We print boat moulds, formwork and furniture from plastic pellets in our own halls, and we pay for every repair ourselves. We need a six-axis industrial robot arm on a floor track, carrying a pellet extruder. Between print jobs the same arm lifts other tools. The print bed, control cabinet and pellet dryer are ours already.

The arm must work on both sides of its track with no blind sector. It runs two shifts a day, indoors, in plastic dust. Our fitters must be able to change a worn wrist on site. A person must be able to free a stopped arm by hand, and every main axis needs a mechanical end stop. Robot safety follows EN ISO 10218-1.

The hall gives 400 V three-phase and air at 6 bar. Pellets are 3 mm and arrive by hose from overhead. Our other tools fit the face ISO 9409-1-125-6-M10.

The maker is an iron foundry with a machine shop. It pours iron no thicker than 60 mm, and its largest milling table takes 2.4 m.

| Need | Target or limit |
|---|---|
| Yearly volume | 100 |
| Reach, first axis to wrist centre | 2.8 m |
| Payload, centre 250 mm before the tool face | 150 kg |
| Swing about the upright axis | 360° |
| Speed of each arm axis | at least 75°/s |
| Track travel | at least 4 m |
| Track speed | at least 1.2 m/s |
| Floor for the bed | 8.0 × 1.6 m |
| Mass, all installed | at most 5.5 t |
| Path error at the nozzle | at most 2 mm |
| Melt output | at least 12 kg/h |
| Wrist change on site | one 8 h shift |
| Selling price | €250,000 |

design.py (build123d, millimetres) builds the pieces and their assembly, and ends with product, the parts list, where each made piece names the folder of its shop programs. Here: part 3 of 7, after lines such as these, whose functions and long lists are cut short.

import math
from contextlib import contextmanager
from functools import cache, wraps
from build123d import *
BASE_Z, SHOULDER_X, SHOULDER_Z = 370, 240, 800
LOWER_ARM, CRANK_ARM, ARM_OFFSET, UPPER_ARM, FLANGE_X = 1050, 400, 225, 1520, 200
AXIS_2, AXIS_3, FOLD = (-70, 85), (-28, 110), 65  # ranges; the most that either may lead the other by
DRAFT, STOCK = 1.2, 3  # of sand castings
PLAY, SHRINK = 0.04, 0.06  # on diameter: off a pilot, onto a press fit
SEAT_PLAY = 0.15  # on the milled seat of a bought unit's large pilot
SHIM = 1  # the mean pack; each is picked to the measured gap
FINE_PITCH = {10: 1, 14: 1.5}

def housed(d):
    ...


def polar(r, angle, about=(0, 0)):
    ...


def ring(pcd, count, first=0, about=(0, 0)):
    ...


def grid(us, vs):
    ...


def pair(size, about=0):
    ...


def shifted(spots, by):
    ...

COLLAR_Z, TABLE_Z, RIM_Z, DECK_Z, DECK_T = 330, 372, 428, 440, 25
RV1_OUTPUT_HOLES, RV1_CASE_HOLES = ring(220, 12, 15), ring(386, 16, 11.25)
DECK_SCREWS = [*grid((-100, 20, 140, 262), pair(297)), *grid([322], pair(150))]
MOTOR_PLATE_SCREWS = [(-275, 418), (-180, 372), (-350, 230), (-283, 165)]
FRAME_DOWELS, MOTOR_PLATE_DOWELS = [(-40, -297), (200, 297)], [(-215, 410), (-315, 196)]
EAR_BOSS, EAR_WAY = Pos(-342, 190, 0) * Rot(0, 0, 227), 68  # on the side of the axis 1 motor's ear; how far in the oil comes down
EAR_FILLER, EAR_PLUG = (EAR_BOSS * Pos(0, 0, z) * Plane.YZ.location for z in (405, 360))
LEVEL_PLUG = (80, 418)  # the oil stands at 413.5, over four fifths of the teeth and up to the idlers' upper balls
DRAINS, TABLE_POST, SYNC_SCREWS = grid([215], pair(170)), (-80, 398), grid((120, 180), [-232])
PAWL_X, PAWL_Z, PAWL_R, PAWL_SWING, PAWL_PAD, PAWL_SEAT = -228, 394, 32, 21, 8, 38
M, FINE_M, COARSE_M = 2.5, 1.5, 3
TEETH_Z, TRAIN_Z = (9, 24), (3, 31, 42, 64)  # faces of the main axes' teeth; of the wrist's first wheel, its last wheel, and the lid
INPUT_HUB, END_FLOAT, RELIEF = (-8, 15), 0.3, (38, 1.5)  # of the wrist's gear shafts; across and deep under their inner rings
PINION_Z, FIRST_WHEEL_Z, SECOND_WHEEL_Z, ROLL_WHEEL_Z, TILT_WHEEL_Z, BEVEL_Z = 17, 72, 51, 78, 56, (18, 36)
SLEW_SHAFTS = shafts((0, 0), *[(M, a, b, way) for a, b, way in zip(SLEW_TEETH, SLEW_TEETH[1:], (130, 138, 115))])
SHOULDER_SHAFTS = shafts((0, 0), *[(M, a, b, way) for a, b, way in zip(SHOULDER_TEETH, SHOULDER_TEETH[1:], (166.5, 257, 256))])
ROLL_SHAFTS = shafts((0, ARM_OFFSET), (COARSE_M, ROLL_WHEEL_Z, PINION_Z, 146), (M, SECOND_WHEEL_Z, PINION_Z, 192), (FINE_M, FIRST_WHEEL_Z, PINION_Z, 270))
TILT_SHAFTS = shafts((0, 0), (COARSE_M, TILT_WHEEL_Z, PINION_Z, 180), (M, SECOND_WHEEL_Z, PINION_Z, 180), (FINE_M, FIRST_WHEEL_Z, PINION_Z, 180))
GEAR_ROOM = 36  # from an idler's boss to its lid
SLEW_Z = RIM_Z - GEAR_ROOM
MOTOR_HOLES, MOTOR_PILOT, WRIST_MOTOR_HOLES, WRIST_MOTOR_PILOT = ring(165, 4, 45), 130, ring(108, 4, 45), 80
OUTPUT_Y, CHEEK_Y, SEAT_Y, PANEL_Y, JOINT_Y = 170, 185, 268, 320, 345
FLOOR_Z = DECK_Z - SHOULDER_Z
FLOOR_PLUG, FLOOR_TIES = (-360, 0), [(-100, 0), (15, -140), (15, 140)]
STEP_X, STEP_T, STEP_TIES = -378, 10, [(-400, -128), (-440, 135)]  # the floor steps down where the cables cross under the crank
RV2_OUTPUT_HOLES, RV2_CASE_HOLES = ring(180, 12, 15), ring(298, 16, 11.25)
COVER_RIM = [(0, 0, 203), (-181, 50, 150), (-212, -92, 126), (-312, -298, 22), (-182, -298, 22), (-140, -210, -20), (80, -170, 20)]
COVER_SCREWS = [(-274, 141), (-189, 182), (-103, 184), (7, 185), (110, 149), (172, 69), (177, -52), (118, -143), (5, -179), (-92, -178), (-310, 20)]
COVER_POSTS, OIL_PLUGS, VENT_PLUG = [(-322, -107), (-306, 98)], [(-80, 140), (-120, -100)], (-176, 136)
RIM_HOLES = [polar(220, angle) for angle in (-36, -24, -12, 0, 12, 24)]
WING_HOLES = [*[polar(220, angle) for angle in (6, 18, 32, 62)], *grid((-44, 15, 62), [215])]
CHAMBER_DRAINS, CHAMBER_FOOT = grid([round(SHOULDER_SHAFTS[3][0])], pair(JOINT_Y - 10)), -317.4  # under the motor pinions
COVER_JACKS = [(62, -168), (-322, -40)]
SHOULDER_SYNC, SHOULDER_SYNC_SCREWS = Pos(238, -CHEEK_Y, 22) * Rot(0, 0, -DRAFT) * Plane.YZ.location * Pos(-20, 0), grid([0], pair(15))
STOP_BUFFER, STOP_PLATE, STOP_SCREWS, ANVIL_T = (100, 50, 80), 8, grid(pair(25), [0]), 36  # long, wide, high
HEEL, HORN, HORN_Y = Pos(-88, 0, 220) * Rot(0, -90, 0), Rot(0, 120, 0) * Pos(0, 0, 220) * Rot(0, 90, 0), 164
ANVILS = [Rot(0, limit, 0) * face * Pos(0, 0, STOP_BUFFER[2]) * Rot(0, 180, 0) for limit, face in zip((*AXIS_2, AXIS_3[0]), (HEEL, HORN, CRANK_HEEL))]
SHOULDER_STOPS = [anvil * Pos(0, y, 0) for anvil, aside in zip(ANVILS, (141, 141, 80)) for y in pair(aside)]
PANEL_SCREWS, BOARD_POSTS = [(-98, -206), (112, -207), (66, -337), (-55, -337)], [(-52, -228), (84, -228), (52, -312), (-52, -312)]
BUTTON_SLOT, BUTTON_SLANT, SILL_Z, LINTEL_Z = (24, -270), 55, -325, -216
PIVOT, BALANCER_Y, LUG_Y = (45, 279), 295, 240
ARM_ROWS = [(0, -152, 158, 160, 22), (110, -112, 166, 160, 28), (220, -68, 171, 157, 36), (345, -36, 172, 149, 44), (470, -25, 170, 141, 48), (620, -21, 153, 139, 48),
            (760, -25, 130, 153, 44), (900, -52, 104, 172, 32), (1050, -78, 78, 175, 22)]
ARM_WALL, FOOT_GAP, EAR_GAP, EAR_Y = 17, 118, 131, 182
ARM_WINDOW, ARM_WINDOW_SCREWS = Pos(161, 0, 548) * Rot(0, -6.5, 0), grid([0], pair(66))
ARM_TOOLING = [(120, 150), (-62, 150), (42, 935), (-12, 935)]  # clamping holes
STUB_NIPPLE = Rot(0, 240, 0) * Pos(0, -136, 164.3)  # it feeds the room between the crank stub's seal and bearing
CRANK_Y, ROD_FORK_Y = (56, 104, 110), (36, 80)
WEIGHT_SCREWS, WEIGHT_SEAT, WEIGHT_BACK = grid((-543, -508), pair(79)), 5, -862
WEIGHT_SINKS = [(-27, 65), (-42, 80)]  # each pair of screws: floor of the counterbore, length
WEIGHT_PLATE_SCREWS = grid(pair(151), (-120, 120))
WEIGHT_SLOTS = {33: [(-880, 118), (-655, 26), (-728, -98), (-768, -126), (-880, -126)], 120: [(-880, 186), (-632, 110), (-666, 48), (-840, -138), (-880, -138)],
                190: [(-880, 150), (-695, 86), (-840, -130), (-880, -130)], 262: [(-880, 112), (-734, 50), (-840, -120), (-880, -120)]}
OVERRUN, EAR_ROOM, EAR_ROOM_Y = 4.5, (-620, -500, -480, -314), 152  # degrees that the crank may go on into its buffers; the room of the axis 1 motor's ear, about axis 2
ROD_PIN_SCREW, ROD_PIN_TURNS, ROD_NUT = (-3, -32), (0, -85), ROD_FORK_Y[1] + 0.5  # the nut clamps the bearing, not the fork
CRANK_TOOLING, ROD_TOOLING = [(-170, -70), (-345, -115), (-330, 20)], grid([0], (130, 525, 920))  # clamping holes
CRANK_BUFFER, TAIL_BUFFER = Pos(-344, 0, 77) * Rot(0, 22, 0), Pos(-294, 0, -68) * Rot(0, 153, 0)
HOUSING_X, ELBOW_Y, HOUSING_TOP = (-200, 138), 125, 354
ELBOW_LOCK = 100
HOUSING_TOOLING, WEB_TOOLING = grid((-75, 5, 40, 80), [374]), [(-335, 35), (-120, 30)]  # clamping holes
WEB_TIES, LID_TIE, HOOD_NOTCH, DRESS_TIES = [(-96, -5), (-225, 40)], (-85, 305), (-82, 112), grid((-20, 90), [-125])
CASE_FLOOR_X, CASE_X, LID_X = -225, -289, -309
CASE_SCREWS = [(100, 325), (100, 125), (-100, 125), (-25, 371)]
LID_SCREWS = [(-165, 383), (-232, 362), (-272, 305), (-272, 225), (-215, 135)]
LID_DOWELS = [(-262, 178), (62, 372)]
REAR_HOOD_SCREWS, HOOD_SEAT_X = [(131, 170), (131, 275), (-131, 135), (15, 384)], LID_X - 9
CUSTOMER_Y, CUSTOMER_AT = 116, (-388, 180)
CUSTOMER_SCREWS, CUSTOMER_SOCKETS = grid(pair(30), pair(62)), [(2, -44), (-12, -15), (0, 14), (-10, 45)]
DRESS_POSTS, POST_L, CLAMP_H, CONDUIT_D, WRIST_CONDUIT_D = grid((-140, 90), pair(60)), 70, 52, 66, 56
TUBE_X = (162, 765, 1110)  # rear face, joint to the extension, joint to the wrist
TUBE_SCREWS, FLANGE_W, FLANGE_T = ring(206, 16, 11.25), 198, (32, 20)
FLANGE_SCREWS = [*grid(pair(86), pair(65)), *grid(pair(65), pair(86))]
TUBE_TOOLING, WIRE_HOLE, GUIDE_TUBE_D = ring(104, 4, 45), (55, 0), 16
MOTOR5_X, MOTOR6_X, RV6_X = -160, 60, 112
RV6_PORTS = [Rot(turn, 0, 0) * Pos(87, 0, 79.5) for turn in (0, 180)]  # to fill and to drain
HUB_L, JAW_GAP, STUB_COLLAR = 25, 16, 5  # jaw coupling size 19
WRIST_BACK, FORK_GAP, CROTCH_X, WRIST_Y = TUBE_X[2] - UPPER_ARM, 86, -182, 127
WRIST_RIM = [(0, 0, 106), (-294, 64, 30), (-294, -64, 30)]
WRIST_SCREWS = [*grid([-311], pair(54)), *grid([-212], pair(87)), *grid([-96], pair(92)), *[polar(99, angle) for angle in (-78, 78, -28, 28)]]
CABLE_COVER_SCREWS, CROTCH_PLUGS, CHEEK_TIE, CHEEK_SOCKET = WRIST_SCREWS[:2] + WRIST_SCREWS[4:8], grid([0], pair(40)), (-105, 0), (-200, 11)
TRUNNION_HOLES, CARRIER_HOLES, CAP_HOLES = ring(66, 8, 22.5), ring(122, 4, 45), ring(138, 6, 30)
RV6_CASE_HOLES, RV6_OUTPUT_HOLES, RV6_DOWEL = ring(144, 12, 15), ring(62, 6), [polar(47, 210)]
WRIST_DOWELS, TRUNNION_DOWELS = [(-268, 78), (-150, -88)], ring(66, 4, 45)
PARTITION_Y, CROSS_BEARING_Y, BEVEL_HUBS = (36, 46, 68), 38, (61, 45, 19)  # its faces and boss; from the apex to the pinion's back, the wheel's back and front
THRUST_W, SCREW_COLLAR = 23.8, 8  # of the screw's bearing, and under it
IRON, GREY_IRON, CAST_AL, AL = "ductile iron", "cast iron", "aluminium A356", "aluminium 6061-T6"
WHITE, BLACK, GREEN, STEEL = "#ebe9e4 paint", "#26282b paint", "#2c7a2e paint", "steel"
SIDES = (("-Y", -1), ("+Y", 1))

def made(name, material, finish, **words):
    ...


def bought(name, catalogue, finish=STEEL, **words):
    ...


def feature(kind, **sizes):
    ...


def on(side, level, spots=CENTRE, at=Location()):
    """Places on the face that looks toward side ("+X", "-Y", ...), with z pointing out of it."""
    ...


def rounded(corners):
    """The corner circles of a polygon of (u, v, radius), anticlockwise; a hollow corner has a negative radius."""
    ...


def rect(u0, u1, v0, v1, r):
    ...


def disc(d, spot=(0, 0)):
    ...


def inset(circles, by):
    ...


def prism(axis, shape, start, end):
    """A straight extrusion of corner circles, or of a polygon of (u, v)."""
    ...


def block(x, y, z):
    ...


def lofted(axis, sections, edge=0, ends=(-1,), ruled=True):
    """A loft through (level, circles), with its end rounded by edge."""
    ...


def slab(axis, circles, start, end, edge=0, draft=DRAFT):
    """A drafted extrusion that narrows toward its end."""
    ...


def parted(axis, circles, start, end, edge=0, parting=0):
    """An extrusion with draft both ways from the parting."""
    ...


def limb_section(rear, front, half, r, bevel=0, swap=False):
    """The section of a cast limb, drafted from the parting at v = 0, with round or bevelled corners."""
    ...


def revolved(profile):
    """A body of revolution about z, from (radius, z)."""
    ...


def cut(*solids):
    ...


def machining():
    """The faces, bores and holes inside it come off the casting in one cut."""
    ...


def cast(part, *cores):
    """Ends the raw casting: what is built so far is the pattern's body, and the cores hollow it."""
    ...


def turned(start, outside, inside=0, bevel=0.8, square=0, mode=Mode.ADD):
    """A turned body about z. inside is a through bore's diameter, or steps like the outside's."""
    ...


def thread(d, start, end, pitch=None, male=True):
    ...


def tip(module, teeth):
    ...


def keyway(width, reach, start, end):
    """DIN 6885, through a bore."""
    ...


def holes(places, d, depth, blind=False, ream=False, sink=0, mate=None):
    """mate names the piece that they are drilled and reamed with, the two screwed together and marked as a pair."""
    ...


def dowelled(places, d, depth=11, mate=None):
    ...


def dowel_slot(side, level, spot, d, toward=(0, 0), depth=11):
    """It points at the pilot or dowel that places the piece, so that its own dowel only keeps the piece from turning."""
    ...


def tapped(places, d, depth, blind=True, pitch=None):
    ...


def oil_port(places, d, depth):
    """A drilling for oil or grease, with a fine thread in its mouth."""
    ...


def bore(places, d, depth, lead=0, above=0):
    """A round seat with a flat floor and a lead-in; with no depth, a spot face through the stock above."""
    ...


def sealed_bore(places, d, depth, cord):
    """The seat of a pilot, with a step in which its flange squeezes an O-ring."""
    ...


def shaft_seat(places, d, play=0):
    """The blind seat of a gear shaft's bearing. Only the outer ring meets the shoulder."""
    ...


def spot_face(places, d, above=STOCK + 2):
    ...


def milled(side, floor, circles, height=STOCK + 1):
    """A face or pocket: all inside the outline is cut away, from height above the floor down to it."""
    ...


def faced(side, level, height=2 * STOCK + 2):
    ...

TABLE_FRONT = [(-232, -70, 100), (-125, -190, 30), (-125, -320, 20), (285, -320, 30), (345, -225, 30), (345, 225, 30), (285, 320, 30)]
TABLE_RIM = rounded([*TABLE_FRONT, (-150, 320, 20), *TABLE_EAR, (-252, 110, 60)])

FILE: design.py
@made("Turntable", IRON, WHITE)
def make_turntable():
    tub = rounded([(-80, -275, 20), (262, -275, 20), (300, -212, 20), (300, 212, 20), (262, 275, 20), (-155, 275, 20), (-240, 388, 20), (-330, 388, 20), (-330, 250, 20),
                   (-232, 135, 40), (-170, 30, 40), (-170, -70, 60), (-80, -172, 30)])
    with BuildPart() as part:
        add(parted("Z", TABLE_RIM, TABLE_Z - STOCK, RIM_Z + STOCK, parting=382))
        add([slab("Z", disc(424), 375, COLLAR_Z - STOCK), parted("Z", rect(PAWL_X - 34, -190, -115, 115, 12), COLLAR_Z - STOCK, RIM_Z + STOCK, parting=382)])
        add(EAR_BOSS * parted("Z", rect(-EAR_WAY - 18, 0, -22, 22, 6), 338, RIM_Z + STOCK, parting=382))
        cut(slab("Z", tub, RIM_Z + 5, SLEW_Z + 1, edge=6))
        add([slab("Z", disc(54, spot), 390, SLEW_Z + STOCK, draft=5) for spot in SLEW_SHAFTS[1:3]])
        cheek = [((PAWL_R + PAWL_PAD + (PAWL_Z - min(z, PAWL_Z)) * math.sin(math.radians(PAWL_SWING))) / math.cos(math.radians(PAWL_SWING)), z) for z in (COLLAR_Z - STOCK, PAWL_Z, RIM_Z + STOCK)]
        cast(part, prism("Z", disc(342), 310, 410), prism("X", cheek + [(-y, z) for y, z in cheek[::-1]], PAWL_X, PAWL_X - 40))
        with machining():
            faced("+Z", RIM_Z)
            spot_face(on("+Z", SLEW_Z, SLEW_SHAFTS[1:3]), 60)
            bore(on("+Z", SLEW_Z, SLEW_SHAFTS[1:3]), 20, 17, lead=0.5)
            faced("-Z", COLLAR_Z)
            sealed_bore(on("-Z", COLLAR_Z), 350, 28, 3)
            spot_face(on("-Z", TABLE_Z, DECK_SCREWS + DRAINS), 30)
            holes(on("+Z", RIM_Z, DECK_SCREWS), 17.5, RIM_Z - TABLE_Z + 1)
            dowelled(on("+Z", RIM_Z, FRAME_DOWELS + MOTOR_PLATE_DOWELS), 10, 14, mate="Deck plate")
            tapped(on("-Z", COLLAR_Z, RV1_CASE_HOLES), 12, 24)
            bore(on("-X", PAWL_X, [(0, PAWL_Z)]), 32, PAWL_SEAT, lead=1)
            tapped([EAR_FILLER], 20, 49, blind=False, pitch=1.5)
            holes([EAR_PLUG], 14, EAR_WAY + 5)
            tapped([EAR_PLUG], 20, 17, pitch=1.5)
            holes(on("+Z", SLEW_Z + 1, [(-EAR_WAY, 0)], EAR_BOSS), 8.5, 32)
            oil_port(on("+Y", 319, [LEVEL_PLUG]), 10, 50)
            tapped(on("-Z", TABLE_Z, DRAINS), 10, 21, blind=False, pitch=1)
            tapped(on("+Z", RIM_Z, MOTOR_PLATE_SCREWS), 10, 20)
            tapped(on("-Y", -320, [TABLE_POST]), 10, 32)
            tapped(on("-Z", TABLE_Z - STOCK, SYNC_SCREWS), 6, 12)
    return part.part


@made("Frame", IRON, WHITE)
def make_frame():
    wing = [(0, 0, 234), (199, 172, 38), (150, 240, -30), (*PIVOT, 46), (-30, 262, -30), (-110, 120, 92), (-255, 215, -40), (-324, 145, 40), (-372, 60, -30), (-325, -40, 30), (-250, -150, 30)]
    pedestal = rounded([(-352, -352, 12), (96, -352, 12), (172, -170, 12), (100, -60, 12), (-330, -60, 12)])
    chamber = [(0, 0, 168), (-181, 50, 112), (*SHOULDER_SHAFTS[2], 97), (*SHOULDER_SHAFTS[3], 64), (-145, -193, -25)]
    window = rounded([(-138, SILL_Z, 12), (62, SILL_Z, 12), (108, LINTEL_Z, 12), (-138, LINTEL_Z, 12)])
    cable_gate = rect(-60, 50, -321, -268, 12)  # the only opening in the wall behind each board
    floor = rounded(shifted([*TABLE_FRONT, (-163, 320, 8), (-163, 205, 8), (-252, 110, 8)], (-SHOULDER_X, 0)))
    with BuildPart() as part:
        add([slab("Y", wing, CHEEK_Y, 226, edge=6), slab("Y", COVER_RIM, CHEEK_Y, JOINT_Y + STOCK, draft=1), slab("Y", pedestal, CHEEK_Y, PANEL_Y + STOCK),
             slab("Y", disc(78, PIVOT), 220, LUG_Y + STOCK, draft=5), slab("Y", rect(222, 238, -8, 52, 3), CHEEK_Y, 220)])
        bosses = [slab("Y", disc(52, spot), 200, JOINT_Y - GEAR_ROOM + STOCK, draft=2) for spot in SHOULDER_SHAFTS[1:3]]
        cut(slab("Y", chamber, JOINT_Y + 5, 207, edge=8).cut(slab("Y", disc(404), 200, SEAT_Y + STOCK), *bosses), slab("Y", window, PANEL_Y + 5, CHEEK_Y + 12), slab("Y", cable_gate, CHEEK_Y + 14, 180),
            slab("Y", disc(48, (199, 172)), 230, 180, draft=3), slab("Y", disc(40, (-328, 147)), 230, 180, draft=3))
        add([anvil * prism("Y", rect(-54, 54, -ANVIL_T, 0, 4), 114, CHEEK_Y + 5) for anvil in ANVILS[:2]])
        toe, crest = ((ANVILS[2] * Pos(x, 0, 0)).position for x in (-62, 54))
        add(prism("Y", [(toe.X, toe.Z), (crest.X, crest.Z), (crest.X + 8, toe.Z)], 54, 106))
        mirror(about=Plane.XZ)
        add([prism("Z", floor, FLOOR_Z - STOCK, FLOOR_Z + DECK_T), prism("Y", rounded([(62, -345, 4), (94, -345, 4), (120, -283, 8), (91, -274, 8)]), -190, 190)])
        cut(block((-600, STEP_X), pair(PANEL_Y + 10), (FLOOR_Z + STEP_T, FLOOR_Z + DECK_T + 1)))
        pockets = [slab("Y", pocket, way * 180, way * 300, edge=6) for _, way in SIDES for pocket in (disc(50, (-177, -308)), disc(50, (-312, -308)), disc(44, (120, -174)), disc(28, (-55, -193)))]
        cast(part, *pockets, *[on(side, 0)[0] * revolved([(0, 170), (176, 170), (174, 220), (166, 228), (131, 228), (131, 280), (0, 280)]) for side, _ in SIDES])
        with machining():
            for side, way in SIDES:
                faced(side, way * JOINT_Y)
                milled(side, way * PANEL_Y, rounded([(-125, -375, 12), (190, -375, 12), (190, -194, 12), (-125, -194, 12)]))
                spot_face(on(side, way * (JOINT_Y - GEAR_ROOM), SHOULDER_SHAFTS[1:3]), 56)
                spot_face(on(side, way * SEAT_Y), 330, above=45)
                sealed_bore(on(side, way * SEAT_Y), 270, 41, 3)
                bore(on(side, way * (JOINT_Y - GEAR_ROOM), SHOULDER_SHAFTS[1:3]), 20, 17, lead=0.5)
                spot_face(on(side, way * LUG_Y, [PIVOT]), 84)
                bore(on(side, way * LUG_Y, [PIVOT]), 42, 56, lead=1)
                tapped(on(side, way * SEAT_Y, RV2_CASE_HOLES), 12, 24)
                tapped(on(side, way * JOINT_Y, [*COVER_SCREWS, *COVER_POSTS, *shifted(MOTOR_HOLES[2:], SHOULDER_SHAFTS[3])]), 10, 24)
                tapped(on(side, way * 226, RIM_HOLES), 10, 41, blind=False)
                holes(on(side, way * 226, WING_HOLES) + on(side, way * (PANEL_Y + STOCK), [(116, -180)]), 8, 12, blind=True)
                tapped(on(side, way * PANEL_Y, PANEL_SCREWS), 6, 12)
            faced("-Z", FLOOR_Z)
            bore(on("-Z", FLOOR_Z, [(-SHOULDER_X, 0)]), 114, DECK_T + 1)
            dowelled(on("-Z", FLOOR_Z, shifted(FRAME_DOWELS, (-SHOULDER_X, 0))), 10, 16)
            tapped([place for stop in SHOULDER_STOPS for place in on("+Z", 0, STOP_SCREWS, stop)], 8, 15)
            tapped(on("+Z", 0, SHOULDER_SYNC_SCREWS, SHOULDER_SYNC), 6, 10)
            tapped(on("-Z", FLOOR_Z, shifted(DECK_SCREWS, (-SHOULDER_X, 0))), 16, 26)
            tapped(on("+Z", FLOOR_Z + DECK_T, FLOOR_TIES), 6, 10)
            tapped(on("+Z", FLOOR_Z + STEP_T, STEP_TIES), 6, STEP_T, blind=False)
            oil_port(on("-Z", CHAMBER_FOOT, CHAMBER_DRAINS), 10, 25)
            tapped(on("-Z", FLOOR_Z, [FLOOR_PLUG]), 10, DECK_T, blind=False, pitch=1)
    return part.part


def gear_cover(side, way):
    """The domed cover of a shoulder gear case; it carries the motor and the outer ends of the idler pins."""
    def level(height):
        return way * (JOINT_Y + height)
    _, small, large, motor = SHOULDER_SHAFTS
    with BuildPart() as part:
        add(slab("Y", inset(COVER_RIM, 2.6), level(-STOCK), level(14), edge=4))
        add(slab("Y", [(0, 0, 168), (-181, 50, 116), (*large, 92)], level(10), level(34), edge=14, draft=20))
        add([slab("Y", disc(270), level(30), level(58), edge=14, draft=58), slab("Y", disc(164, small), level(30), level(52), edge=10, draft=55),
             slab("Y", disc(92, large), level(30), level(44), edge=6, draft=35), slab("Y", rect(*pair(82, motor[0]), *pair(82, motor[1]), 20), level(8), level(DECK_T + STOCK))])
        add([slab("Y", disc(160), level(56), level(60), draft=20), slab("Y", disc(84, small), level(50), level(54), draft=20)])
        add([*[slab("Y", disc(54, spot), level(12), level(50), edge=4, draft=4) for spot in OIL_PLUGS], slab("Y", disc(34, VENT_PLUG), level(12), level(42), edge=3, draft=4),
             *[slab("Y", disc(26, spot), level(8), level(23), edge=2, draft=4) for spot in COVER_SCREWS[:8]]])
        room = slab("Y", [(0, 0, 148), (-181, 50, 96), (*large, 72)], level(-15), level(22), edge=10, draft=10).fuse(slab("Y", disc(230), level(18), level(44), draft=58))
        cast(part, room.cut(*[slab("Y", disc(54, spot), level(46), level(-STOCK), draft=3) for spot in (small, large)]))
        with machining():
            inner = ("+Y", "-Y")[way > 0]
            faced(inner, level(0))
            bore(on(inner, level(0), [small, large]), 25, 14, lead=1)
            milled(side, level(DECK_T), rect(*pair(84, motor[0]), *pair(84, motor[1]), 12), 14)
            sealed_bore(on(side, level(DECK_T), [motor]), MOTOR_PILOT, 25, 2)
            spot_face(on(side, level(12), [*COVER_SCREWS, *COVER_POSTS]), 19, above=24)
            spot_face(on(side, level(36), OIL_PLUGS), 32, above=18)
            spot_face(on(side, level(40), [VENT_PLUG]), 22)
            holes(on(inner, level(0), [*COVER_SCREWS, *COVER_POSTS]), 11, 13)
            holes(on(inner, level(0), shifted(MOTOR_HOLES[2:], motor)), 11, 25)
            holes(on(side, level(36), OIL_PLUGS), 18.5, 36)
            tapped(on(side, level(DECK_T), shifted(MOTOR_HOLES[:2], motor)), 10, 16)
            tapped(on(side, level(36), OIL_PLUGS), 20, 17, pitch=1.5)
            tapped(on(side, level(40), [VENT_PLUG]), 10, 40, blind=False, pitch=1)
            tapped(on(inner, level(0), COVER_JACKS), 8, 14, blind=False)
    return part.part


@made("Near gear cover", GREY_IRON, WHITE)
def make_near_gear_cover():
    return gear_cover(*SIDES[0])


@made("Far gear cover", GREY_IRON, WHITE)
def make_far_gear_cover():
    return gear_cover(*SIDES[1])  # the near one's mirror image


@made("Lower arm", IRON, WHITE)
def make_lower_arm():
    """A hollow beam, bowed forward, with a fork at each end."""
    elbow = (0, LOWER_ARM)
    with BuildPart() as part:
        add(lofted("Z", [(z, limb_section(*row)) for z, *row in ARM_ROWS], ruled=False))
        add([parted("Y", disc(334), *pair(OUTPUT_Y + STOCK), edge=8), parted("Y", disc(176, elbow), *pair(EAR_Y + STOCK), edge=6)])
        add([parted("Y", rounded([(90, 800, 8), (126, 900, 8), (124, 938, 8), (70, 938, 8)]), -165, 165, edge=4), parted("Y", [(42, 935, 20), (-12, 935, 20)], *pair(EAR_Y + STOCK))])
        strikers = ((HEEL, [(-54, 0, 4), (54, 0, 4), (54, -80, 4), (-54, -40, 4)]), (HORN, [(-50, 0, 4), (100, 0, 4), (100, -90, 4), (-47, -24, 8)]))
        add([face * slab("Y", rounded(corners), way * (FOOT_GAP - 1), way * HORN_Y) for face, corners in strikers for way in (-1, 1)])
        room = lofted("Z", [(z, limb_section(rear + ARM_WALL, front - ARM_WALL, half - side_wall, 20))
                            for (z, rear, front, half, _), side_wall in zip(ARM_ROWS[1:], (52, 46, 26, ARM_WALL, ARM_WALL, 30, 48, 52))], ruled=False)
        foot_gap = parted("Y", rounded([(-260, -220, 30), (290, -220, 30), (290, 215, 30), (30, 215, 60), (-60, 285, 30), (-260, 285, 30)]), *pair(FOOT_GAP), edge=12)
        ear_gap = parted("Y", rounded([(-200, 815, 30), (-20, 815, 30), (60, 925, 50), (200, 925, 30), (200, 1200, 30), (-200, 1200, 30)]), *pair(EAR_GAP), edge=12)
        window = ARM_WINDOW * prism("X", [(0, -15, 40), (0, 15, 40)], -30, 1).fuse(prism("X", [(0, -22, 58), (0, 22, 58)], 0, 30))
        cast(part, room, foot_gap, ear_gap, window, parted("Y", disc(104, elbow), -210, 210), slab("Y", disc(104), 0, -200), slab("Y", disc(250), 0, 200))
        for side, way in SIDES:
            milled(side, way * OUTPUT_Y, disc(360))
            faced(side, way * EAR_Y)
            bore(on(side, way * EAR_Y, [elbow]), housed(125), 35, lead=1)
            bore(on(side, way * (EAR_Y - 35), [elbow]), 110, 17, lead=1)
            holes(on(side, way * OUTPUT_Y, ARM_TOOLING[:2]), 8.5, 56)
            tapped(on(side, way * EAR_Y, ARM_TOOLING[2:]), 10, 52, blind=False)
        bore(on("-Y", -OUTPUT_Y), 125, 28, lead=1)
        bore(on("-Y", 28 - OUTPUT_Y), 110, 25, lead=1)
        oil_port([STUB_NIPPLE], 10, 110)
        tapped(on("-Y", -OUTPUT_Y, RV2_OUTPUT_HOLES), 16, 34)
        bore(on("+Y", OUTPUT_Y), 270 + PLAY, 31, lead=1)
        bore(on("+Y", OUTPUT_Y - 31), 256, 22)
        tapped(on("+X", 0, ARM_WINDOW_SCREWS, ARM_WINDOW), 6, 18, blind=False)
    return part.part


@made("Crank", IRON, WHITE)
def make_crank():
    """Two webs on a hub tube; the rod's eye lies between them."""
    inner, outer, hub = CRANK_Y
    web = [(0, 0, 128), (-190, 130, -85), *rounded([(-300, 55, 6), (-385, 86, 8), (-482, 2, 8), (-608, 2, 6), (-604, -16, 6), (-373, -157, 30), (-280, -157, 30)])[1:6], (-280, -97, 60)]
    rod_pin = [(-CRANK_ARM, 0)]
    with BuildPart() as part:
        add(slab("Y", web, inner, outer, edge=4))
        cut(slab("Y", rounded([(-430, -175, 12), (200, -175, 12), (200, 175, 12), (-195, 175, 12)]), outer + 1, outer - 3, draft=60))  # the crease
        cut(slab("Y", rounded([(-551, -64, 4), (-531, -32, 4), (-496, -53, 4), (-516, -86, 4)]), outer + 1, outer - 7, draft=10))  # the notch by the weight's screws
        add([slab("Y", disc(232), 90, hub + STOCK), slab("Y", rect(-600, -486, -12, WEIGHT_SEAT + STOCK, 4), inner, outer - 5), CRANK_BUFFER * slab("Y", rect(-22, 22, -20, 3, 4), inner, outer - 5)])
        mirror(about=Plane.XZ)
        add([prism("Y", disc(140), -60, 60), prism("Y", [(-478, -50, 12), (-462, -76, 12)], -60, 60)])
        cast(part, parted("Y", disc(84), -135, 135))
        with machining():
            for side, way in SIDES:
                faced(side, way * hub)
                milled(side, way * (inner - 1), rect(-640, -471, WEIGHT_SEAT, 45, 12), 52)
                bore(on(side, way * outer, rod_pin), 82, outer - ROD_FORK_Y[1], above=1)
                bore(on(side, way * outer, shifted([(-4, -42)], rod_pin[0])), 26, outer - ROD_FORK_Y[1], above=1)
                bore(on(side, way * ROD_FORK_Y[1], rod_pin), 50, 25, lead=1)
            bore(on("-Y", -hub), 90, 48, lead=1)
            bore(on("+Y", hub), 90, 10, lead=1)
            tapped(on("+Y", hub, RV2_OUTPUT_HOLES), 16, 34)
            tapped(on("-Y", -ROD_FORK_Y[1], shifted([ROD_PIN_SCREW], rod_pin[0])), 8, 15)
            for spots, (floor, _) in zip((WEIGHT_SCREWS[:2], WEIGHT_SCREWS[2:]), WEIGHT_SINKS):
                bore(on("-Z", floor - 42, spots), 26, 42)
            holes(on("+Z", WEIGHT_SEAT, WEIGHT_SCREWS), 17.5, 48)
            holes(on("-Y", -outer, CRANK_TOOLING) + on("+Y", outer, CRANK_TOOLING), 8.5, outer - inner + 1)
            tapped(on("+Z", 3, grid([0], pair(78)), CRANK_BUFFER), 10, 20)
    return part.part


WING_ROOT = [(WEIGHT_BACK, 232, 16), (-572, 136, 22), (-630, 26, 40), (-832, -186, 12), (WEIGHT_BACK, -186, 12)]
WING_TIP = [(WEIGHT_BACK, 116, 16), (-712, 60, 14), (-722, 22, 40), (-832, -174, 12), (WEIGHT_BACK, -174, 12)]
WING_Y = (98, 325)


@made("Counterweight", GREY_IRON, WHITE)
def make_counterweight():
    neck = [(WEIGHT_BACK, 238, 14), (-398, 88, 12), (-486, WEIGHT_SEAT + 1, 12), (-622, WEIGHT_SEAT + 1, 12), (-703, -126, 16), (-758, -162, 12), (WEIGHT_BACK, -162, 14)]
    with BuildPart() as part:
        add(parted("Y", rounded(neck), -104, 104, edge=8))
        add([lofted("Y", [(way * WING_Y[0], rounded(WING_ROOT)), (way * WING_Y[1], rounded(WING_TIP))], edge=8) for way in (-1, 1)])
        add(parted("Y", rect(-574, -492, WEIGHT_SEAT - STOCK - 1, 30, 5), -98, 98))
        cut(Rot(0, OVERRUN - AXIS_3[0], 0) * slab("Y", rect(*EAR_ROOM, 14), WING_Y[1] + 5, EAR_ROOM_Y, edge=6))  # the far wing clears the ear and its oil filler while the buffers give
        rod_channel = prism("Y", [(-880, 148), (-550, 17), (-550, -15), (-380, -15), (-380, 270), (-880, 270)], -40, 40)
        cast(part, rod_channel, *[prism("Y", slot, *pair(14, way * y)) for y, slot in WEIGHT_SLOTS.items() for way in (-1, 1)])
        milled("+X", -577, rect(-130, 130, -30, WEIGHT_SEAT, 12), 88)
        tapped(on("-Z", WEIGHT_SEAT, WEIGHT_SCREWS), 16, 34)
        holes(on("-X", WEIGHT_BACK, WEIGHT_PLATE_SCREWS[::2]), 8.5, 95)
        tapped(on("-X", WEIGHT_BACK, WEIGHT_PLATE_SCREWS), 10, 22)
    return part.part


@made("Parallel rod", IRON, WHITE)
def make_parallel_rod():
    eyes = [(0, 0), (0, LOWER_ARM)]
    waist = [(0, 0, 56), (233, 140, -200), (233, LOWER_ARM - 140, -200), (0, LOWER_ARM, 56), (-233, LOWER_ARM - 140, -200), (-233, 140, -200)]
    with BuildPart() as part:
        add(parted("Y", waist, -31, 31, edge=5))
        cut(*[slab("Y", [(0, 105, 19), (0, LOWER_ARM - 105, 19)], way * 32, way * 10, edge=6, draft=10) for way in (-1, 1)])
        cast(part, *[prism("Y", disc(70, eye), -45, 45) for eye in eyes])
        bore(on("-Y", -31, eyes), housed(80), 42.5, lead=1)
        holes(on("-Y", -10, ROD_TOOLING), 8.5, 21)
    return part.part

@made("Arm housing", IRON, WHITE)
def make_arm_housing():
    """The barrel of axis 4 on two webs, which carry the elbow tube and the rod's pin."""
    rear, front = HOUSING_X
    axis, rod_pin = [(0, ARM_OFFSET)], [(-CRANK_ARM, 0)]
    web = [(0, 0, 82), (112, 118, 14), (-180, 118, 14), (-212, 94, -14), (-340, 60, 20), (-CRANK_ARM, 0, 54), (-318, -62, 12), (-190, -75, -70)]
    with BuildPart() as part:
        add([slab("Y", web, ROD_FORK_Y[0], ROD_FORK_Y[1] - 2, edge=5), slab("Y", disc(92, rod_pin[0]), 70, ROD_FORK_Y[1] + STOCK), TAIL_BUFFER * slab("Y", rect(-21, 21, -20, 3, 4), ROD_FORK_Y[0], 72)])
        mirror(about=Plane.XZ)
        barrel = prism("X", limb_section(96, 352, 125, 52, swap=True), rear - 10, front + STOCK + 3)
        barrel += prism("X", limb_section(92, 392, 124, 40, swap=True), rear - 10, rear + 30) & parted("Y", rect(rear - 20, rear + 27, 0, 450, 10), -150, 150)
        add([barrel & parted("Y", rect(rear - STOCK - 3, front + 20, 0, 450, 10), -150, 150), parted("Y", disc(142), *pair(ELBOW_Y + STOCK))])
        add([parted("Y", rect(*pair(22, x), 330, HOUSING_TOP + STOCK + 1, 5), -80, 80) for x, _ in DRESS_POSTS[::2]])
        cut(prism("Y", rect(rear - 30, rear + 2, 84, 103, 3), -140, 140))
        cast(part, prism("X", disc(212, axis[0]), rear - 30, front + 30), prism("Y", disc(72), -145, 145))
        with machining():
            milled("-X", rear, rect(-160, 160, 101, 420, 12), 8)
            faced("+X", front)
            bore(on("-X", rear, axis), housed(225), 16, lead=1)
            bore(on("+X", front, axis), housed(225), 22, lead=1)
            tapped(on("-X", rear, CASE_SCREWS), 16, 28, blind=False)
            holes(on("-X", rear, HOUSING_TOOLING), 8.5, 28)
            for side, way in SIDES:
                spot_face(on(side, way * ELBOW_Y), 150)
                bore(on(side, way * ELBOW_Y), 80, 58, lead=1)
                spot_face(on(side, way * ROD_FORK_Y[1], rod_pin), 98)
                bore(on(side, way * ROD_FORK_Y[1], rod_pin), 50, 45, lead=1)
                holes(on(side, way * 78, WEB_TOOLING), 8.5, 43)
            tapped([on("-Y", -ROD_FORK_Y[1], rod_pin)[0] * Rot(0, 0, ROD_PIN_TURNS[1]) * Pos(*ROD_PIN_SCREW)], 8, 15)
            tapped(on("+X", 70, grid(pair(ELBOW_LOCK), [0])), 10, 30, blind=False)
            tapped(on("-Y", -78, WEB_TIES), 6, 10)
            tapped(on("+Z", HOUSING_TOP + STOCK, DRESS_POSTS), 10, 32)
            tapped(on("+Z", 3, grid([0], pair(55)), TAIL_BUFFER), 10, 20)
    return part.part


CASE_RIM = rounded([(142, 85, 55), (142, 398, 120), (-215, 398, 40), (-290, 345, 30), (-290, 140, 30), (-140, 85, 60)])


@made("Roll gear case", GREY_IRON, WHITE)
def make_roll_gear_case():
    tube, second, first, motor = ROLL_SHAFTS
    front = HOUSING_X[0]
    with BuildPart() as part:
        add([parted("X", CASE_RIM, CASE_X - STOCK, front + STOCK, parting=-212), parted("X", rect(-295, -280, 165, 292, 3), -243, front + STOCK, parting=-212)])
        cut(slab("X", [(*tube, 125), (*CASE_SCREWS[3], -18), (*second, 72), (*first, 61), (*motor, 48), (-148, 150, -22)], CASE_X - 5, CASE_FLOOR_X - STOCK))
        cast(part, prism("X", disc(198, tube), -245, -180))
        with machining():
            faced("+X", front)
            faced("-X", CASE_X)
            milled("-X", CASE_FLOOR_X, [(*tube, 122), (*CASE_SCREWS[3], -21), (*second, 69), (*first, 58), (*motor, 45), (-148, 150, -25)])
            shaft_seat(on("-X", CASE_FLOOR_X, [first, second]), housed(47))
            bore(on("-X", CASE_FLOOR_X, [tube]), 215, 16, lead=0.5)
            bore(on("+X", front, [tube]), 225 + SEAT_PLAY, 6, lead=1)
            sealed_bore(on("+X", front, [motor]), MOTOR_PILOT, 4, 2)
            bore(on("+X", front - 4, [motor]), 40, 22)
            bore(on("-X", CASE_X, CASE_SCREWS), 26, 20)
            holes(on("+X", front, CASE_SCREWS), 17.5, 70)
            tapped(on("+X", front, shifted(MOTOR_HOLES, motor)), 10, 17)
            tapped(on("-X", CASE_X, LID_SCREWS), 8, 89, blind=False)
            tapped(on("-X", CASE_X, REAR_HOOD_SCREWS), 8, 20)
            dowelled(on("-X", CASE_X, LID_DOWELS), 8, 10, mate="Roll gear lid")
            tapped(on("-Y", -295, grid([-224], (187, 270))), 8, 12)
    return part.part


@made("Roll gear lid", GREY_IRON, WHITE)
def make_roll_gear_lid():
    tube, second, first, _ = ROLL_SHAFTS
    with BuildPart() as part:
        add(slab("X", inset(CASE_RIM, 1.6), CASE_X + STOCK, LID_X + 1, edge=5))
        add(slab("X", rounded([(139, 88, 52), (139, 395, 117), (-142, 395, 20), (-142, 92, 40)]), CASE_X, LID_X - STOCK))
        add([slab("X", [(-150, z, 7), (reach, z, 7)], LID_X + 3, LID_X - 14, edge=3, draft=8) for z, reach in ((160, -262), (197, -272), (250, -272), (282, -272), (335, -258))])
        add(slab("X", disc(58, first), LID_X + 3, LID_X - 3, draft=30))
        cast(part, prism("X", disc(156, tube), -330, -270))
        with machining():
            faced("+X", CASE_X)
            milled("-X", LID_X, rect(-144, 170, 60, 420, 12), 16)
            shaft_seat(on("+X", CASE_X, [first, second]), 47, END_FLOAT)
            bore(on("-X", LID_X, [tube]), 180, 15, lead=1)
            spot_face(on("-X", LID_X + 3, [*LID_SCREWS, (-200, 224)]), 18)
            holes(on("+X", CASE_X, LID_SCREWS + REAR_HOOD_SCREWS), 9, 21)
            holes(on("-X", LID_X, LID_DOWELS), 8, 21, ream=True, mate="Roll gear case")
            tapped(on("-X", LID_X, [LID_TIE]), 6, 8)
            tapped(on("-X", LID_X + 3, [(-200, 224)]), 10, 17, blind=False, pitch=1)
    return part.part


@made("Rear hood", CAST_AL, WHITE)
def make_rear_hood():
    """Covers the axis 5 motor and the loop of its wires."""
    def shell(wall, start):
        rows = [(start, 121, 98, 373, 84), (-372, 119, 100, 354, 76), (-430, 117, 102, 304, 62), (-482 + wall, 112, 106, 222, 40)]
        return lofted("X", [(x, inset(rounded([(-y, low, 30), (y, low, 30), (y, high, r), (-y, high, r)]), wall)) for x, y, low, high, r in rows], edge=20 - wall, ruled=False)
    with BuildPart() as part:
        add([shell(0, LID_X - 2), slab("X", rounded([(140, 87, 53), (140, 396, 118), (-141, 396, 100), (-141, 87, 40)]), LID_X + STOCK, LID_X - 10, edge=3)])
        add(prism("Y", [(-425, 112), (LID_X - 5, 109), (LID_X - 5, 130), (-425, 130)], -CUSTOMER_Y, -104))  # a flat land under the customer plate's lower screws
        cast(part, shell(9, LID_X + 15), prism("Y", rect(*pair(24, CUSTOMER_AT[0] - 3), *pair(58, CUSTOMER_AT[1]), 10), -124, -100),
             prism("Y", rect(*pair(41, CUSTOMER_AT[0]), *pair(76, CUSTOMER_AT[1]), 5), -126, -CUSTOMER_Y))
        faced("+X", LID_X)
        bore(on("+X", LID_X, [HOOD_NOTCH]), 56, 34)
        spot_face(on("-X", HOOD_SEAT_X, REAR_HOOD_SCREWS), 19, above=2)
        holes(on("+X", LID_X, REAR_HOOD_SCREWS), 9, 11)
        tapped(on("-Y", -CUSTOMER_Y, shifted(CUSTOMER_SCREWS, CUSTOMER_AT)), 4, 9, blind=False)
    return part.part


def end_draft(start, end):
    return parted("Y", rect(start - 2, end + 2, -200, 200, 5), -120, 120)


def tube_flange(start, end, cored=False):
    """The square flange of arm tube, extension and wrist. A front face that a core shapes has no draft."""
    return prism("X", limb_section(*pair(FLANGE_W / 2 + 1), FLANGE_W / 2, 24, swap=True), start - 5, end if cored else end + 5) & end_draft(start, end + 10 * cored)


def tube_section(half, bevel):
    return limb_section(-half - 0.5, half + 0.5, half, 10, bevel, swap=True)


def screw_seats(x, reach):
    """Flats behind a flange's four corners, for the screw heads."""
    places = [on("+X", x)[0] * Rot(0, 0, 45 + 90 * k) for k in range(4)]
    feature("back face", places=places, reach=reach, width=6)
    cut(*[place * block((reach, 160), (-80, 80), (-6, 0)) for place in places])


@made("Arm tube", IRON, WHITE)
def make_arm_tube():
    rear, front, _ = TUBE_X
    with BuildPart() as part:
        add([prism("X", tube_section(86, 36), rear + 10, front - 10), tube_flange(front - FLANGE_T[0] - 2, front + STOCK, cored=True),
             on("+X", rear)[0] * revolved([(0, -10), (114, -10), (114, 20), (104, 34), (94, 58), (84, 100), (0, 100)]) & end_draft(rear - STOCK, front)])
        cast(part, lofted("X", [(rear + 26, tube_section(74, 31)), (front - 70, tube_section(74, 31)), (front - 40, tube_section(65, 42)), (front + 30, tube_section(65, 42))]),
             on("+X", rear)[0] * revolved([(0, -30), (72, -30), (72, 12), (42, 12), (42, 40), (0, 40)]))
        faced("-X", rear)
        faced("+X", front)
        bore(on("-X", rear), 160, 6, lead=1)
        bore(on("+X", front), 140, 6, lead=1)
        screw_seats(front - FLANGE_T[0], 97)
        tapped(on("-X", rear, TUBE_SCREWS), 8, 17)
        holes(on("+X", front, FLANGE_SCREWS), 11, FLANGE_T[0] + 1)
        holes(on("-X", rear + 12, TUBE_TOOLING), 8.5, 15)
        holes(on("-X", rear + 12, [WIRE_HOLE]), GUIDE_TUBE_D + 1, 15)
        tapped(on("-Y", -86, grid([303], (-10, 40))), 6, 6)
    return part.part


@made("Arm extension", CAST_AL, WHITE)
def make_arm_extension():
    _, rear, front = TUBE_X
    with BuildPart() as part:
        add([prism("X", tube_section(82, 32), rear + 10, front - 10), tube_flange(rear - STOCK, rear + 38), tube_flange(front - FLANGE_T[1] - 2, front + STOCK, cored=True)])
        cast(part, lofted("X", [(rear + 28, tube_section(70, 27)), (front - 60, tube_section(70, 27)), (front - 30, tube_section(65, 42)), (front + 30, tube_section(65, 42))]),
             on("+X", rear)[0] * revolved([(0, -30), (65, -30), (65, 14), (42, 14), (42, 40), (0, 40)]))
        for side, x in (("-X", rear), ("+X", front)):
            faced(side, x)
            bore(on(side, x), 140, 6, lead=1)
        screw_seats(front - FLANGE_T[1], 95)
        tapped(on("-X", rear, FLANGE_SCREWS), 10, 22)
        holes(on("+X", front, FLANGE_SCREWS), 11, FLANGE_T[1] + 1)
        holes(on("-X", rear + 14, TUBE_TOOLING), 8.5, 15)
        holes(on("-X", rear + 14, [WIRE_HOLE]), GUIDE_TUBE_D + 0.25, 15)
    return part.part


@made("Wrist housing", IRON, WHITE)
def make_wrist_housing():
    """The bevel chamber and the fork; the near cheek is the floor of the spur train. A partition parts the oil from the dry cable room on the far side."""
    _, second, first, cross = TILT_SHAFTS
    wet, dry, seat = PARTITION_Y
    bosses = grid([-366], pair(40))
    with BuildPart() as part:
        add([parted("Y", inset(WRIST_RIM, -3), *pair(WRIST_Y + STOCK), edge=4), tube_flange(WRIST_BACK - STOCK, WRIST_BACK + 18),
             lofted("X", [(x, limb_section(-high, high, half, 26, swap=True)) for x, high, half in ((-400, 97, 96), (-352, 96, 100), (-318, 95, 118), (-280, 95, 122))])])
        add([slab("Y", disc(24, spot), -90, -106, edge=2, draft=5) for spot in bosses])
        chamber = lofted("X", [(x, rect(*pair(y), *pair(z), 24)) for x, y, z in ((-385, 66, 66), (-350, 80, 79), (-315, 100, 79), (CROTCH_X - 16, 100, 79))])
        oil_room = chamber.fuse(prism("X", disc(104), WRIST_BACK - 30, -380)) & block((-500, 0), (-200, wet), pair(200))
        cable_room = (chamber & block((-500, 0), (dry, 200), pair(200))).cut(slab("Y", disc(66, cross), wet, seat)).fuse(slab("Y", rect(-310, -230, -32, 32, 20), 90, 155))
        gauge_pad = slab("Y", rect(-158, -122, -70, -38, 4), FORK_GAP + 1, FORK_GAP - 3, draft=20)
        cast(part, oil_room, cable_room, prism("Z", rect(CROTCH_X, 150, *pair(FORK_GAP), 22), -130, 130) - gauge_pad, parted("Y", disc(106), -155, 155))
        with machining():
            faced("-X", WRIST_BACK)
            bore(on("-X", WRIST_BACK), 140, 8, lead=1)
            tapped(on("-X", WRIST_BACK, FLANGE_SCREWS), 10, 22)
            tapped(on("-X", WRIST_BACK + 8, CARRIER_HOLES), 6, 17, blind=False)
            tapped(on("+X", CROTCH_X, CROTCH_PLUGS), 10, 16, blind=False, pitch=1)
            for side, way in SIDES:
                faced(side, way * WRIST_Y)
                bore(on(side, way * WRIST_Y), housed(125), 27, lead=1)
                bore(on(side, way * (WRIST_Y - 27)), 110, 15, lead=1)
            shaft_seat(on("-Y", -WRIST_Y, [second, first]), housed(47))
            bore(on("-Y", -WRIST_Y, [cross]), housed(47), 14, lead=0.5)
            bore(on("-Y", 14 - WRIST_Y, [cross]), 40, 14)
            bore(on("+Y", seat, [cross]), 47, seat - wet + 1, lead=0.5)
            dowelled(on("-Y", -WRIST_Y, WRIST_DOWELS), 8, 10)
            tapped(on("-Y", -WRIST_Y, WRIST_SCREWS[:4] + WRIST_SCREWS[8:]), 6, 15)
            tapped(on("+Y", WRIST_Y, WRIST_SCREWS[:2]), 6, 15)
            tapped(on("-Y", -WRIST_Y, WRIST_SCREWS[4:8]) + on("+Y", WRIST_Y, WRIST_SCREWS[4:8]), 6, 41, blind=False)
            tapped(on("-Y", -106, bosses), 8, 12)
            holes(on("-Y", -101, [(-366, 0)]), 14, 8, blind=True)
            holes(on("-X", WRIST_BACK + 8, [WIRE_HOLE]), GUIDE_TUBE_D, 18)
            tapped(on("+Y", WRIST_Y, [CHEEK_TIE, CHEEK_SOCKET]), 6, 10)
    return part.part


@made("Wrist cover", CAST_AL, WHITE)
def make_wrist_cover():
    """Its rim also holds the near bearing of the cross shaft in."""
    _, second, first, cross = TILT_SHAFTS
    with BuildPart() as part:
        add(slab("Y", WRIST_RIM, STOCK - WRIST_Y, -142, edge=3))
        add(lofted("Y", [(-135, inset(WRIST_RIM, 3.5)), (-168, inset(WRIST_RIM, 4.5)), (-212, [(0, 0, 100), (-228, 56, 32), (-228, -56, 32)])], edge=10))
        add(slab("Y", disc(150), -208, -214, draft=40))
        add([slab("Y", disc(12, spot), -135, -165 - STOCK) for spot in WRIST_SCREWS[6:]])
        room = lofted("Y", [(-112, [(0, 0, 87), (-245, 38, 25), (-245, -38, 25)]), (-170, [(0, 0, 85.5), (-243, 37, 25), (-243, -37, 25)]), (-201, [(0, 0, 84), (-215, 40, 25), (-215, -40, 25)])])
        cast(part, room.cut(*[slab("Y", disc(d, spot), -205, -191 + STOCK, draft=5) for spot, d in ((second, 76), (first, 68))]))
        with machining():
            faced("+Y", -WRIST_Y)
            bore(on("+Y", -WRIST_Y), tip(COARSE_M, TILT_WHEEL_Z) + 3, TRAIN_Z[2] + 2)  # it leaves a wall of 5 behind the screw heads
            spot_face(on("+Y", -191, [second, first]), 80)
            shaft_seat(on("+Y", -191, [second, first]), 47, END_FLOAT)
            bore(on("+Y", -WRIST_Y, [cross]), 36, TRAIN_Z[1] + 3)
            dowelled(on("+Y", -WRIST_Y, WRIST_DOWELS[:1]), 8)
            dowel_slot("+Y", -WRIST_Y, WRIST_DOWELS[1], 8, toward=WRIST_DOWELS[0])
            spot_face(on("-Y", -165, WRIST_SCREWS[:6]), 14, above=47)
            spot_face(on("-Y", -165, WRIST_SCREWS[6:]), 11, above=47)
            spot_face(on("-Y", -209, [(-218, 44)]), 18)
            holes(on("+Y", -WRIST_Y, WRIST_SCREWS), 6.6, 39)
            tapped(on("-Y", -209, [(-218, 44)]), 10, 10, blind=False, pitch=1)
    return part.part


@made("Wrist cable cover", CAST_AL, WHITE)
def make_wrist_cable_cover():
    with BuildPart() as part:
        add([slab("Y", WRIST_RIM, WRIST_Y - STOCK, WRIST_Y + 11, edge=3), slab("Y", [(0, 0, 90), (-292, 14, 28), (-292, -14, 28)], WRIST_Y, 176, edge=16, draft=3)])
        cast(part, slab("Y", [(0, 0, 84), (-292, 14, 22), (-292, -14, 22)], WRIST_Y - 15, 170, edge=10, draft=3))
        faced("-Y", WRIST_Y)
        spot_face(on("+Y", WRIST_Y + 8, CABLE_COVER_SCREWS), 11)
        holes(on("-Y", WRIST_Y, CABLE_COVER_SCREWS), 6.6, 9)
    return part.part


@made("Tilt housing", IRON, WHITE)
def make_tilt_housing():
    with BuildPart() as part:
        add([on("+X", 0)[0] * revolved([(0, -140), (74, -140), (74, 55), (80, 80), (80, 125), (0, 125)]) & end_draft(-128 - STOCK, RV6_X + STOCK), parted("Y", disc(108), -85, 85)])
        cast(part, on("+X", 0)[0] * revolved([(0, -160), (64, -160), (64, MOTOR6_X - STOCK), (36, MOTOR6_X - STOCK), (36, 78), (61, 80), (62, 140), (0, 140)]))
        with machining():
            faced("-X", -128)
            faced("+X", RV6_X)
            feature("back seat", places=on("+X", MOTOR6_X), d=126, width=STOCK + 1)
            cut(prism("X", disc(126), MOTOR6_X, MOTOR6_X - STOCK - 1))
            bore(on("+X", RV6_X), 128, 13, lead=0.5)
            bore(on("+X", 80), WRIST_MOTOR_PILOT, 24)
            tapped(on("+X", RV6_X, RV6_CASE_HOLES), 8, 18)
            oil_port(RV6_PORTS, 10, 21)
            tapped(on("-X", MOTOR6_X, WRIST_MOTOR_HOLES), 6, 20, blind=False)
            tapped(on("-X", -128, CAP_HOLES), 5, 12)
            for side, way in SIDES:
                spot_face(on(side, way * 82), 112, above=6)
                bore(on(side, way * 82), 44, 24, lead=0.5)
                tapped(on(side, way * 82, TRUNNION_HOLES), 10, 26, blind=False)
            dowelled(on("-Y", -82, TRUNNION_DOWELS), 8, 10)
    return part.part


# ================================================================ standard parts
# Cap screws are class 12.9. All screws and studs are set in threadlocker, and the joint faces and screw heads of the oil rooms in sealant; neither is drawn
HEADS = {4: (7, 3), 5: (8.5, 4), 6: (10, 5), 8: (13, 6), 10: (16, 8), 12: (18, 10), 16: (24, 14), 20: (30, 17)}  # ISO 4762: head, key
BUTTON_HEADS = {4: (7.6, 2.2), 5: (9.5, 2.75), 6: (10.5, 3.3), 8: (14, 4.4), 10: (17.5, 5.5)}  # ISO 7380: head, height


def hexagon(flats, start, end):
    return prism("Z", ring(flats / math.cos(math.pi / 6), 6), start, end)


@cache
def screw(d, length, kind="Screw"):
    """A socket screw, plain, painted with the arm, button-headed or countersunk."""
    standard = {"Button screw": "ISO7380", "Sunk screw": "ISO10642"}.get(kind, "ISO4762")

    @bought(f"{kind} M{d}x{length}", f"{standard} M{d}x{length}", {"White screw": WHITE, "Screw": "blackened steel"}.get(kind, "zinc steel"))
    def make_screw():
        head = [(d / 2, 0), (HEADS[d][0] / 2, 0), (HEADS[d][0] / 2, d)]
        if standard == "ISO7380":
            across, high = BUTTON_HEADS[d]
            head = [(d / 2, 0), (across / 2, 0), (across / 2.3, 0.55 * high), (across / 3.4, high)]
        if standard == "ISO10642":
            head = [(d / 2, -0.62 * d), (1.12 * d, 0)]
        with BuildPart() as part:
            add(revolved([(0, -length), (d / 2, -length), *head, (0, head[-1][1])]))
            cut(hexagon(HEADS[d][1] * (1 if standard == "ISO4762" else 0.8), head[-1][1] - 0.45 * d, head[-1][1]))
        return part.part
    return make_screw


@cache
def bolt(length):
    @bought(f"Bolt M20x{length}", f"ISO4017 M20x{length}", "blackened steel")
    def make_bolt():
        with BuildPart() as part:
            add([hexagon(30, 0, 12.5), prism("Z", disc(20), -length, 0)])
        return part.part
    return make_bolt


@cache
def nut(d):
    @bought(f"Nut M{d}", f"ISO4032 M{d}", "zinc steel")
    def make_nut():
        across, high = {6: (10, 5.2), 8: (13, 6.8), 10: (16, 8.4), 20: (30, 18)}[d]
        with BuildPart() as part:
            add(hexagon(across, 0, high))
            Hole(d / 2)
        return part.part
    return make_nut


def locknut(name, d, pitch, outside, high):
    @bought(name, f"self-locking shaft nut GUK M{d}x{pitch}")
    def make_locknut():
        with BuildPart() as part:
            turned(0, [(outside, high)], d)
            thread(d, 0, high, pitch, male=False)
            with PolarLocations(outside / 2, 4):
                Box(5, 6, 24, mode=Mode.SUBTRACT)
        return part.part
    return make_locknut


make_locknut, make_cross_shaft_nut = locknut("Locknut", 40, 1.5, 58, 11), locknut("Cross shaft nut", 17, 1, 28, 7)


@bought("Shear-off screw M8x20", "shear-off screw M8x20 with smooth cone head", "zinc steel")
def make_shear_screw():
    """Drawn as fitted: its hexagon has snapped off, and ordinary tools find no hold on the cone."""
    with BuildPart() as part:
        turned(-20, [(8, 0), (14, 9, 4.4)], bevel=0.6)
        thread(8, -20, 0)
    return part.part


@bought("Set screw", "ISO4026 M10x30", "blackened steel")
def make_set_screw():
    with BuildPart() as part:
        turned(-30, [(10, 0)], bevel=0.6)
        cut(hexagon(5, -5, 0))
    return part.part


@cache
def dowel(d, length=20):
    @bought(f"Dowel {d}x{length}", f"ISO2338 {d}x{length}")
    def make_dowel():
        with BuildPart() as part:
            turned(0, [(d, length)])
        return part.part
    return make_dowel


@cache
def shim(d, outside):
    @bought(f"Shim {d}x{outside}", f"shim ring DIN 988 {d}x{outside}x{SHIM}")
    def make_shim():
        with BuildPart() as part:
            turned(0, [(outside, SHIM)], d + 0.1, bevel=0.05)
        return part.part
    return make_shim


@bought("Sealing cap", "rubber-coated sealing cap 47x7", "black rubber", material="rubber NBR")
def make_sealing_cap():
    with BuildPart() as part:
        turned(0, [(47, 7)], [(42, 5), (0, 7)], bevel=0.4)
    return part.part


JAW_COUPLING = "backlash-free jaw coupling size 19, 21 Nm, keyed bores 20"


def jaws(count, first, width, start, end):
    """Sectors of a ring, each so many degrees wide."""
    return [prism("Z", [polar(r, first + 360 * k / count + way * width / 2) for r, way in ((9, -1), (20, -1), (20, 1), (9, 1))], start, end) for k in range(count)]


@bought("Coupling hub", JAW_COUPLING, "aluminium", grams=70)
def make_coupling_hub():
    with BuildPart() as part:
        turned(0, [(42, HUB_L)], 20 - PLAY / 2)
        keyway(6, 12.8, 0, HUB_L)
        add(jaws(3, 60, 30, HUB_L, HUB_L + JAW_GAP - 4))
    return part.part


@bought("Coupling spider", JAW_COUPLING, "red rubber", material="rubber")
def make_coupling_spider():
    with BuildPart() as part:
        add([prism("Z", disc(17.3), -6, 6), *jaws(6, 30, 31, -6, 6), *[Rot(0, 0, 30 + 60 * k) * block((0, 10), pair(2), pair(6)) for k in range(6)]])
    return part.part


@bought("Standoff", "STANDOFF M4x16", "zinc steel")
def make_standoff():
    with BuildPart() as part:
        turned(0, [(7.1, 16)], 4, bevel=0.1)
    return part.part


@cache
def key(width, height, length):
    @bought(f"Key {width}x{length}", f"parallel key DIN 6885 A {width}x{height}x{length}")
    def make_key():
        with BuildPart() as part:
            add(prism("X", [(0, z, width / 2) for z in pair((length - width) / 2)], 0, height))
        return part.part
    return make_key


@cache
def oil_plug(d, pitch, length=8):
    @bought(f"Oil plug M{d}", f"screw plug DIN 908 M{d}x{pitch} with sealing ring", WHITE)
    def make_oil_plug():
        with BuildPart() as part:
            turned(-length, [(d, 0), (d + 6, 4)], bevel=0.4)
            thread(d, -length, 0, pitch)
            cut(hexagon(d / 2, -1, 4))
        return part.part
    return make_oil_plug


@cache
def taper_plug(d):
    @bought(f"Taper plug M{d}", f"taper screw plug DIN 906 M{d}x{FINE_PITCH[d]}", "zinc steel")
    def make_taper_plug():
        with BuildPart() as part:
            turned(-8, [(d, 0)], bevel=0.4)
            thread(d, -8, 0, FINE_PITCH[d])
            cut(hexagon(d / 2, -4, 0))
        return part.part
    return make_taper_plug


@bought("Oil filler", "banjo elbow M20x1.5 with sealing ring and screw cap", WHITE, grams=150)
def make_oil_filler():
    with BuildPart() as part:
        turned(-14, [(20, 0), (26, 30)], [(10, 22), (0, 30)], bevel=1)
        thread(20, -14, 0, 1.5)
        neck = on("+Y", 0, [(0, 17)])[0]
        add([neck * prism("Z", disc(16), 8, 40), neck * hexagon(19, 18, 30)])
        cut(neck * prism("Z", disc(10), 0, 36))
    return part.part


@bought("Grease nipple", "grease nipple DIN 71412 A M10x1", "zinc steel")
def make_grease_nipple():
    with BuildPart() as part:
        turned(-5.5, [(10, 0), (8, 5, 7), (6.5, 9), (6.5, 4, 11)], [(4, 4), (0, 11)], bevel=0.3)
        thread(10, -5.5, 0, FINE_PITCH[10])
        add(hexagon(11, 0, 3.5))
    return part.part


def bearing(name, catalogue, d, outside, width, end_play=0.03):
    """The inner ring with a plain band for its rolling elements, and the outer ring"""
    land = 0.28 * (outside - d)
    row = outside - 0.6 * land

    @bought(f"{name} inner", f"{catalogue} {d}x{outside}x{width}")
    def make_inner_ring():
        with BuildPart() as part:
            turned(0, [(d + land, 0.25 * width), (row, 0.75 * width), (d + land, width)], d, bevel=0.5)
        return part.part

    @bought(f"{name} outer", f"{catalogue} {d}x{outside}x{width}")
    def make_outer_ring():
        with BuildPart() as part:
            turned(0, [(outside, width)], [(outside - land, 0.25 * width - end_play), (row + 0.06, 0.75 * width + end_play), (outside - land, width)], bevel=0.5)
        return part.part
    return make_inner_ring, make_outer_ring


IDLER_BEARING = bearing("Idler bearing", "double-row ball bearing 3205", 25, 52, 20.6)
TAPER_BEARING = bearing("Taper bearing", "taper roller bearing 32918", 90, 125, 23)
# Arm and crank are each located by their own reducer: the stub's rollers and the hub bearing's outer ring float.
STUB_BEARING = bearing("Stub bearing", "cylindrical roller bearing NU1918", 90, 125, 18, end_play=1.5)
HUB_BEARING = bearing("Hub bearing", "sealed ball bearing 61844", 220, 270, 24)
EYE_BEARING = bearing("Eye bearing", "sealed spherical roller bearing 22208", 40, 80, 23)
TUBE_BEARING = bearing("Tube bearing", "sealed angular contact bearing 71836", 180, 225, 22)
SHAFT_BEARING = bearing("Shaft bearing", "roller bearing NJ204", 20, 47, 14)  # the outer ring in the lid floats
BEVEL_BEARING = bearing("Bevel bearing", "sealed ball bearing 6204", 20, 47, 14)
THRUST_BEARING = bearing("Thrust bearing", "sealed double-row angular contact bearing 3206", 30, 62, THRUST_W)  # the melt pushes the screw up, and its weight pulls it down
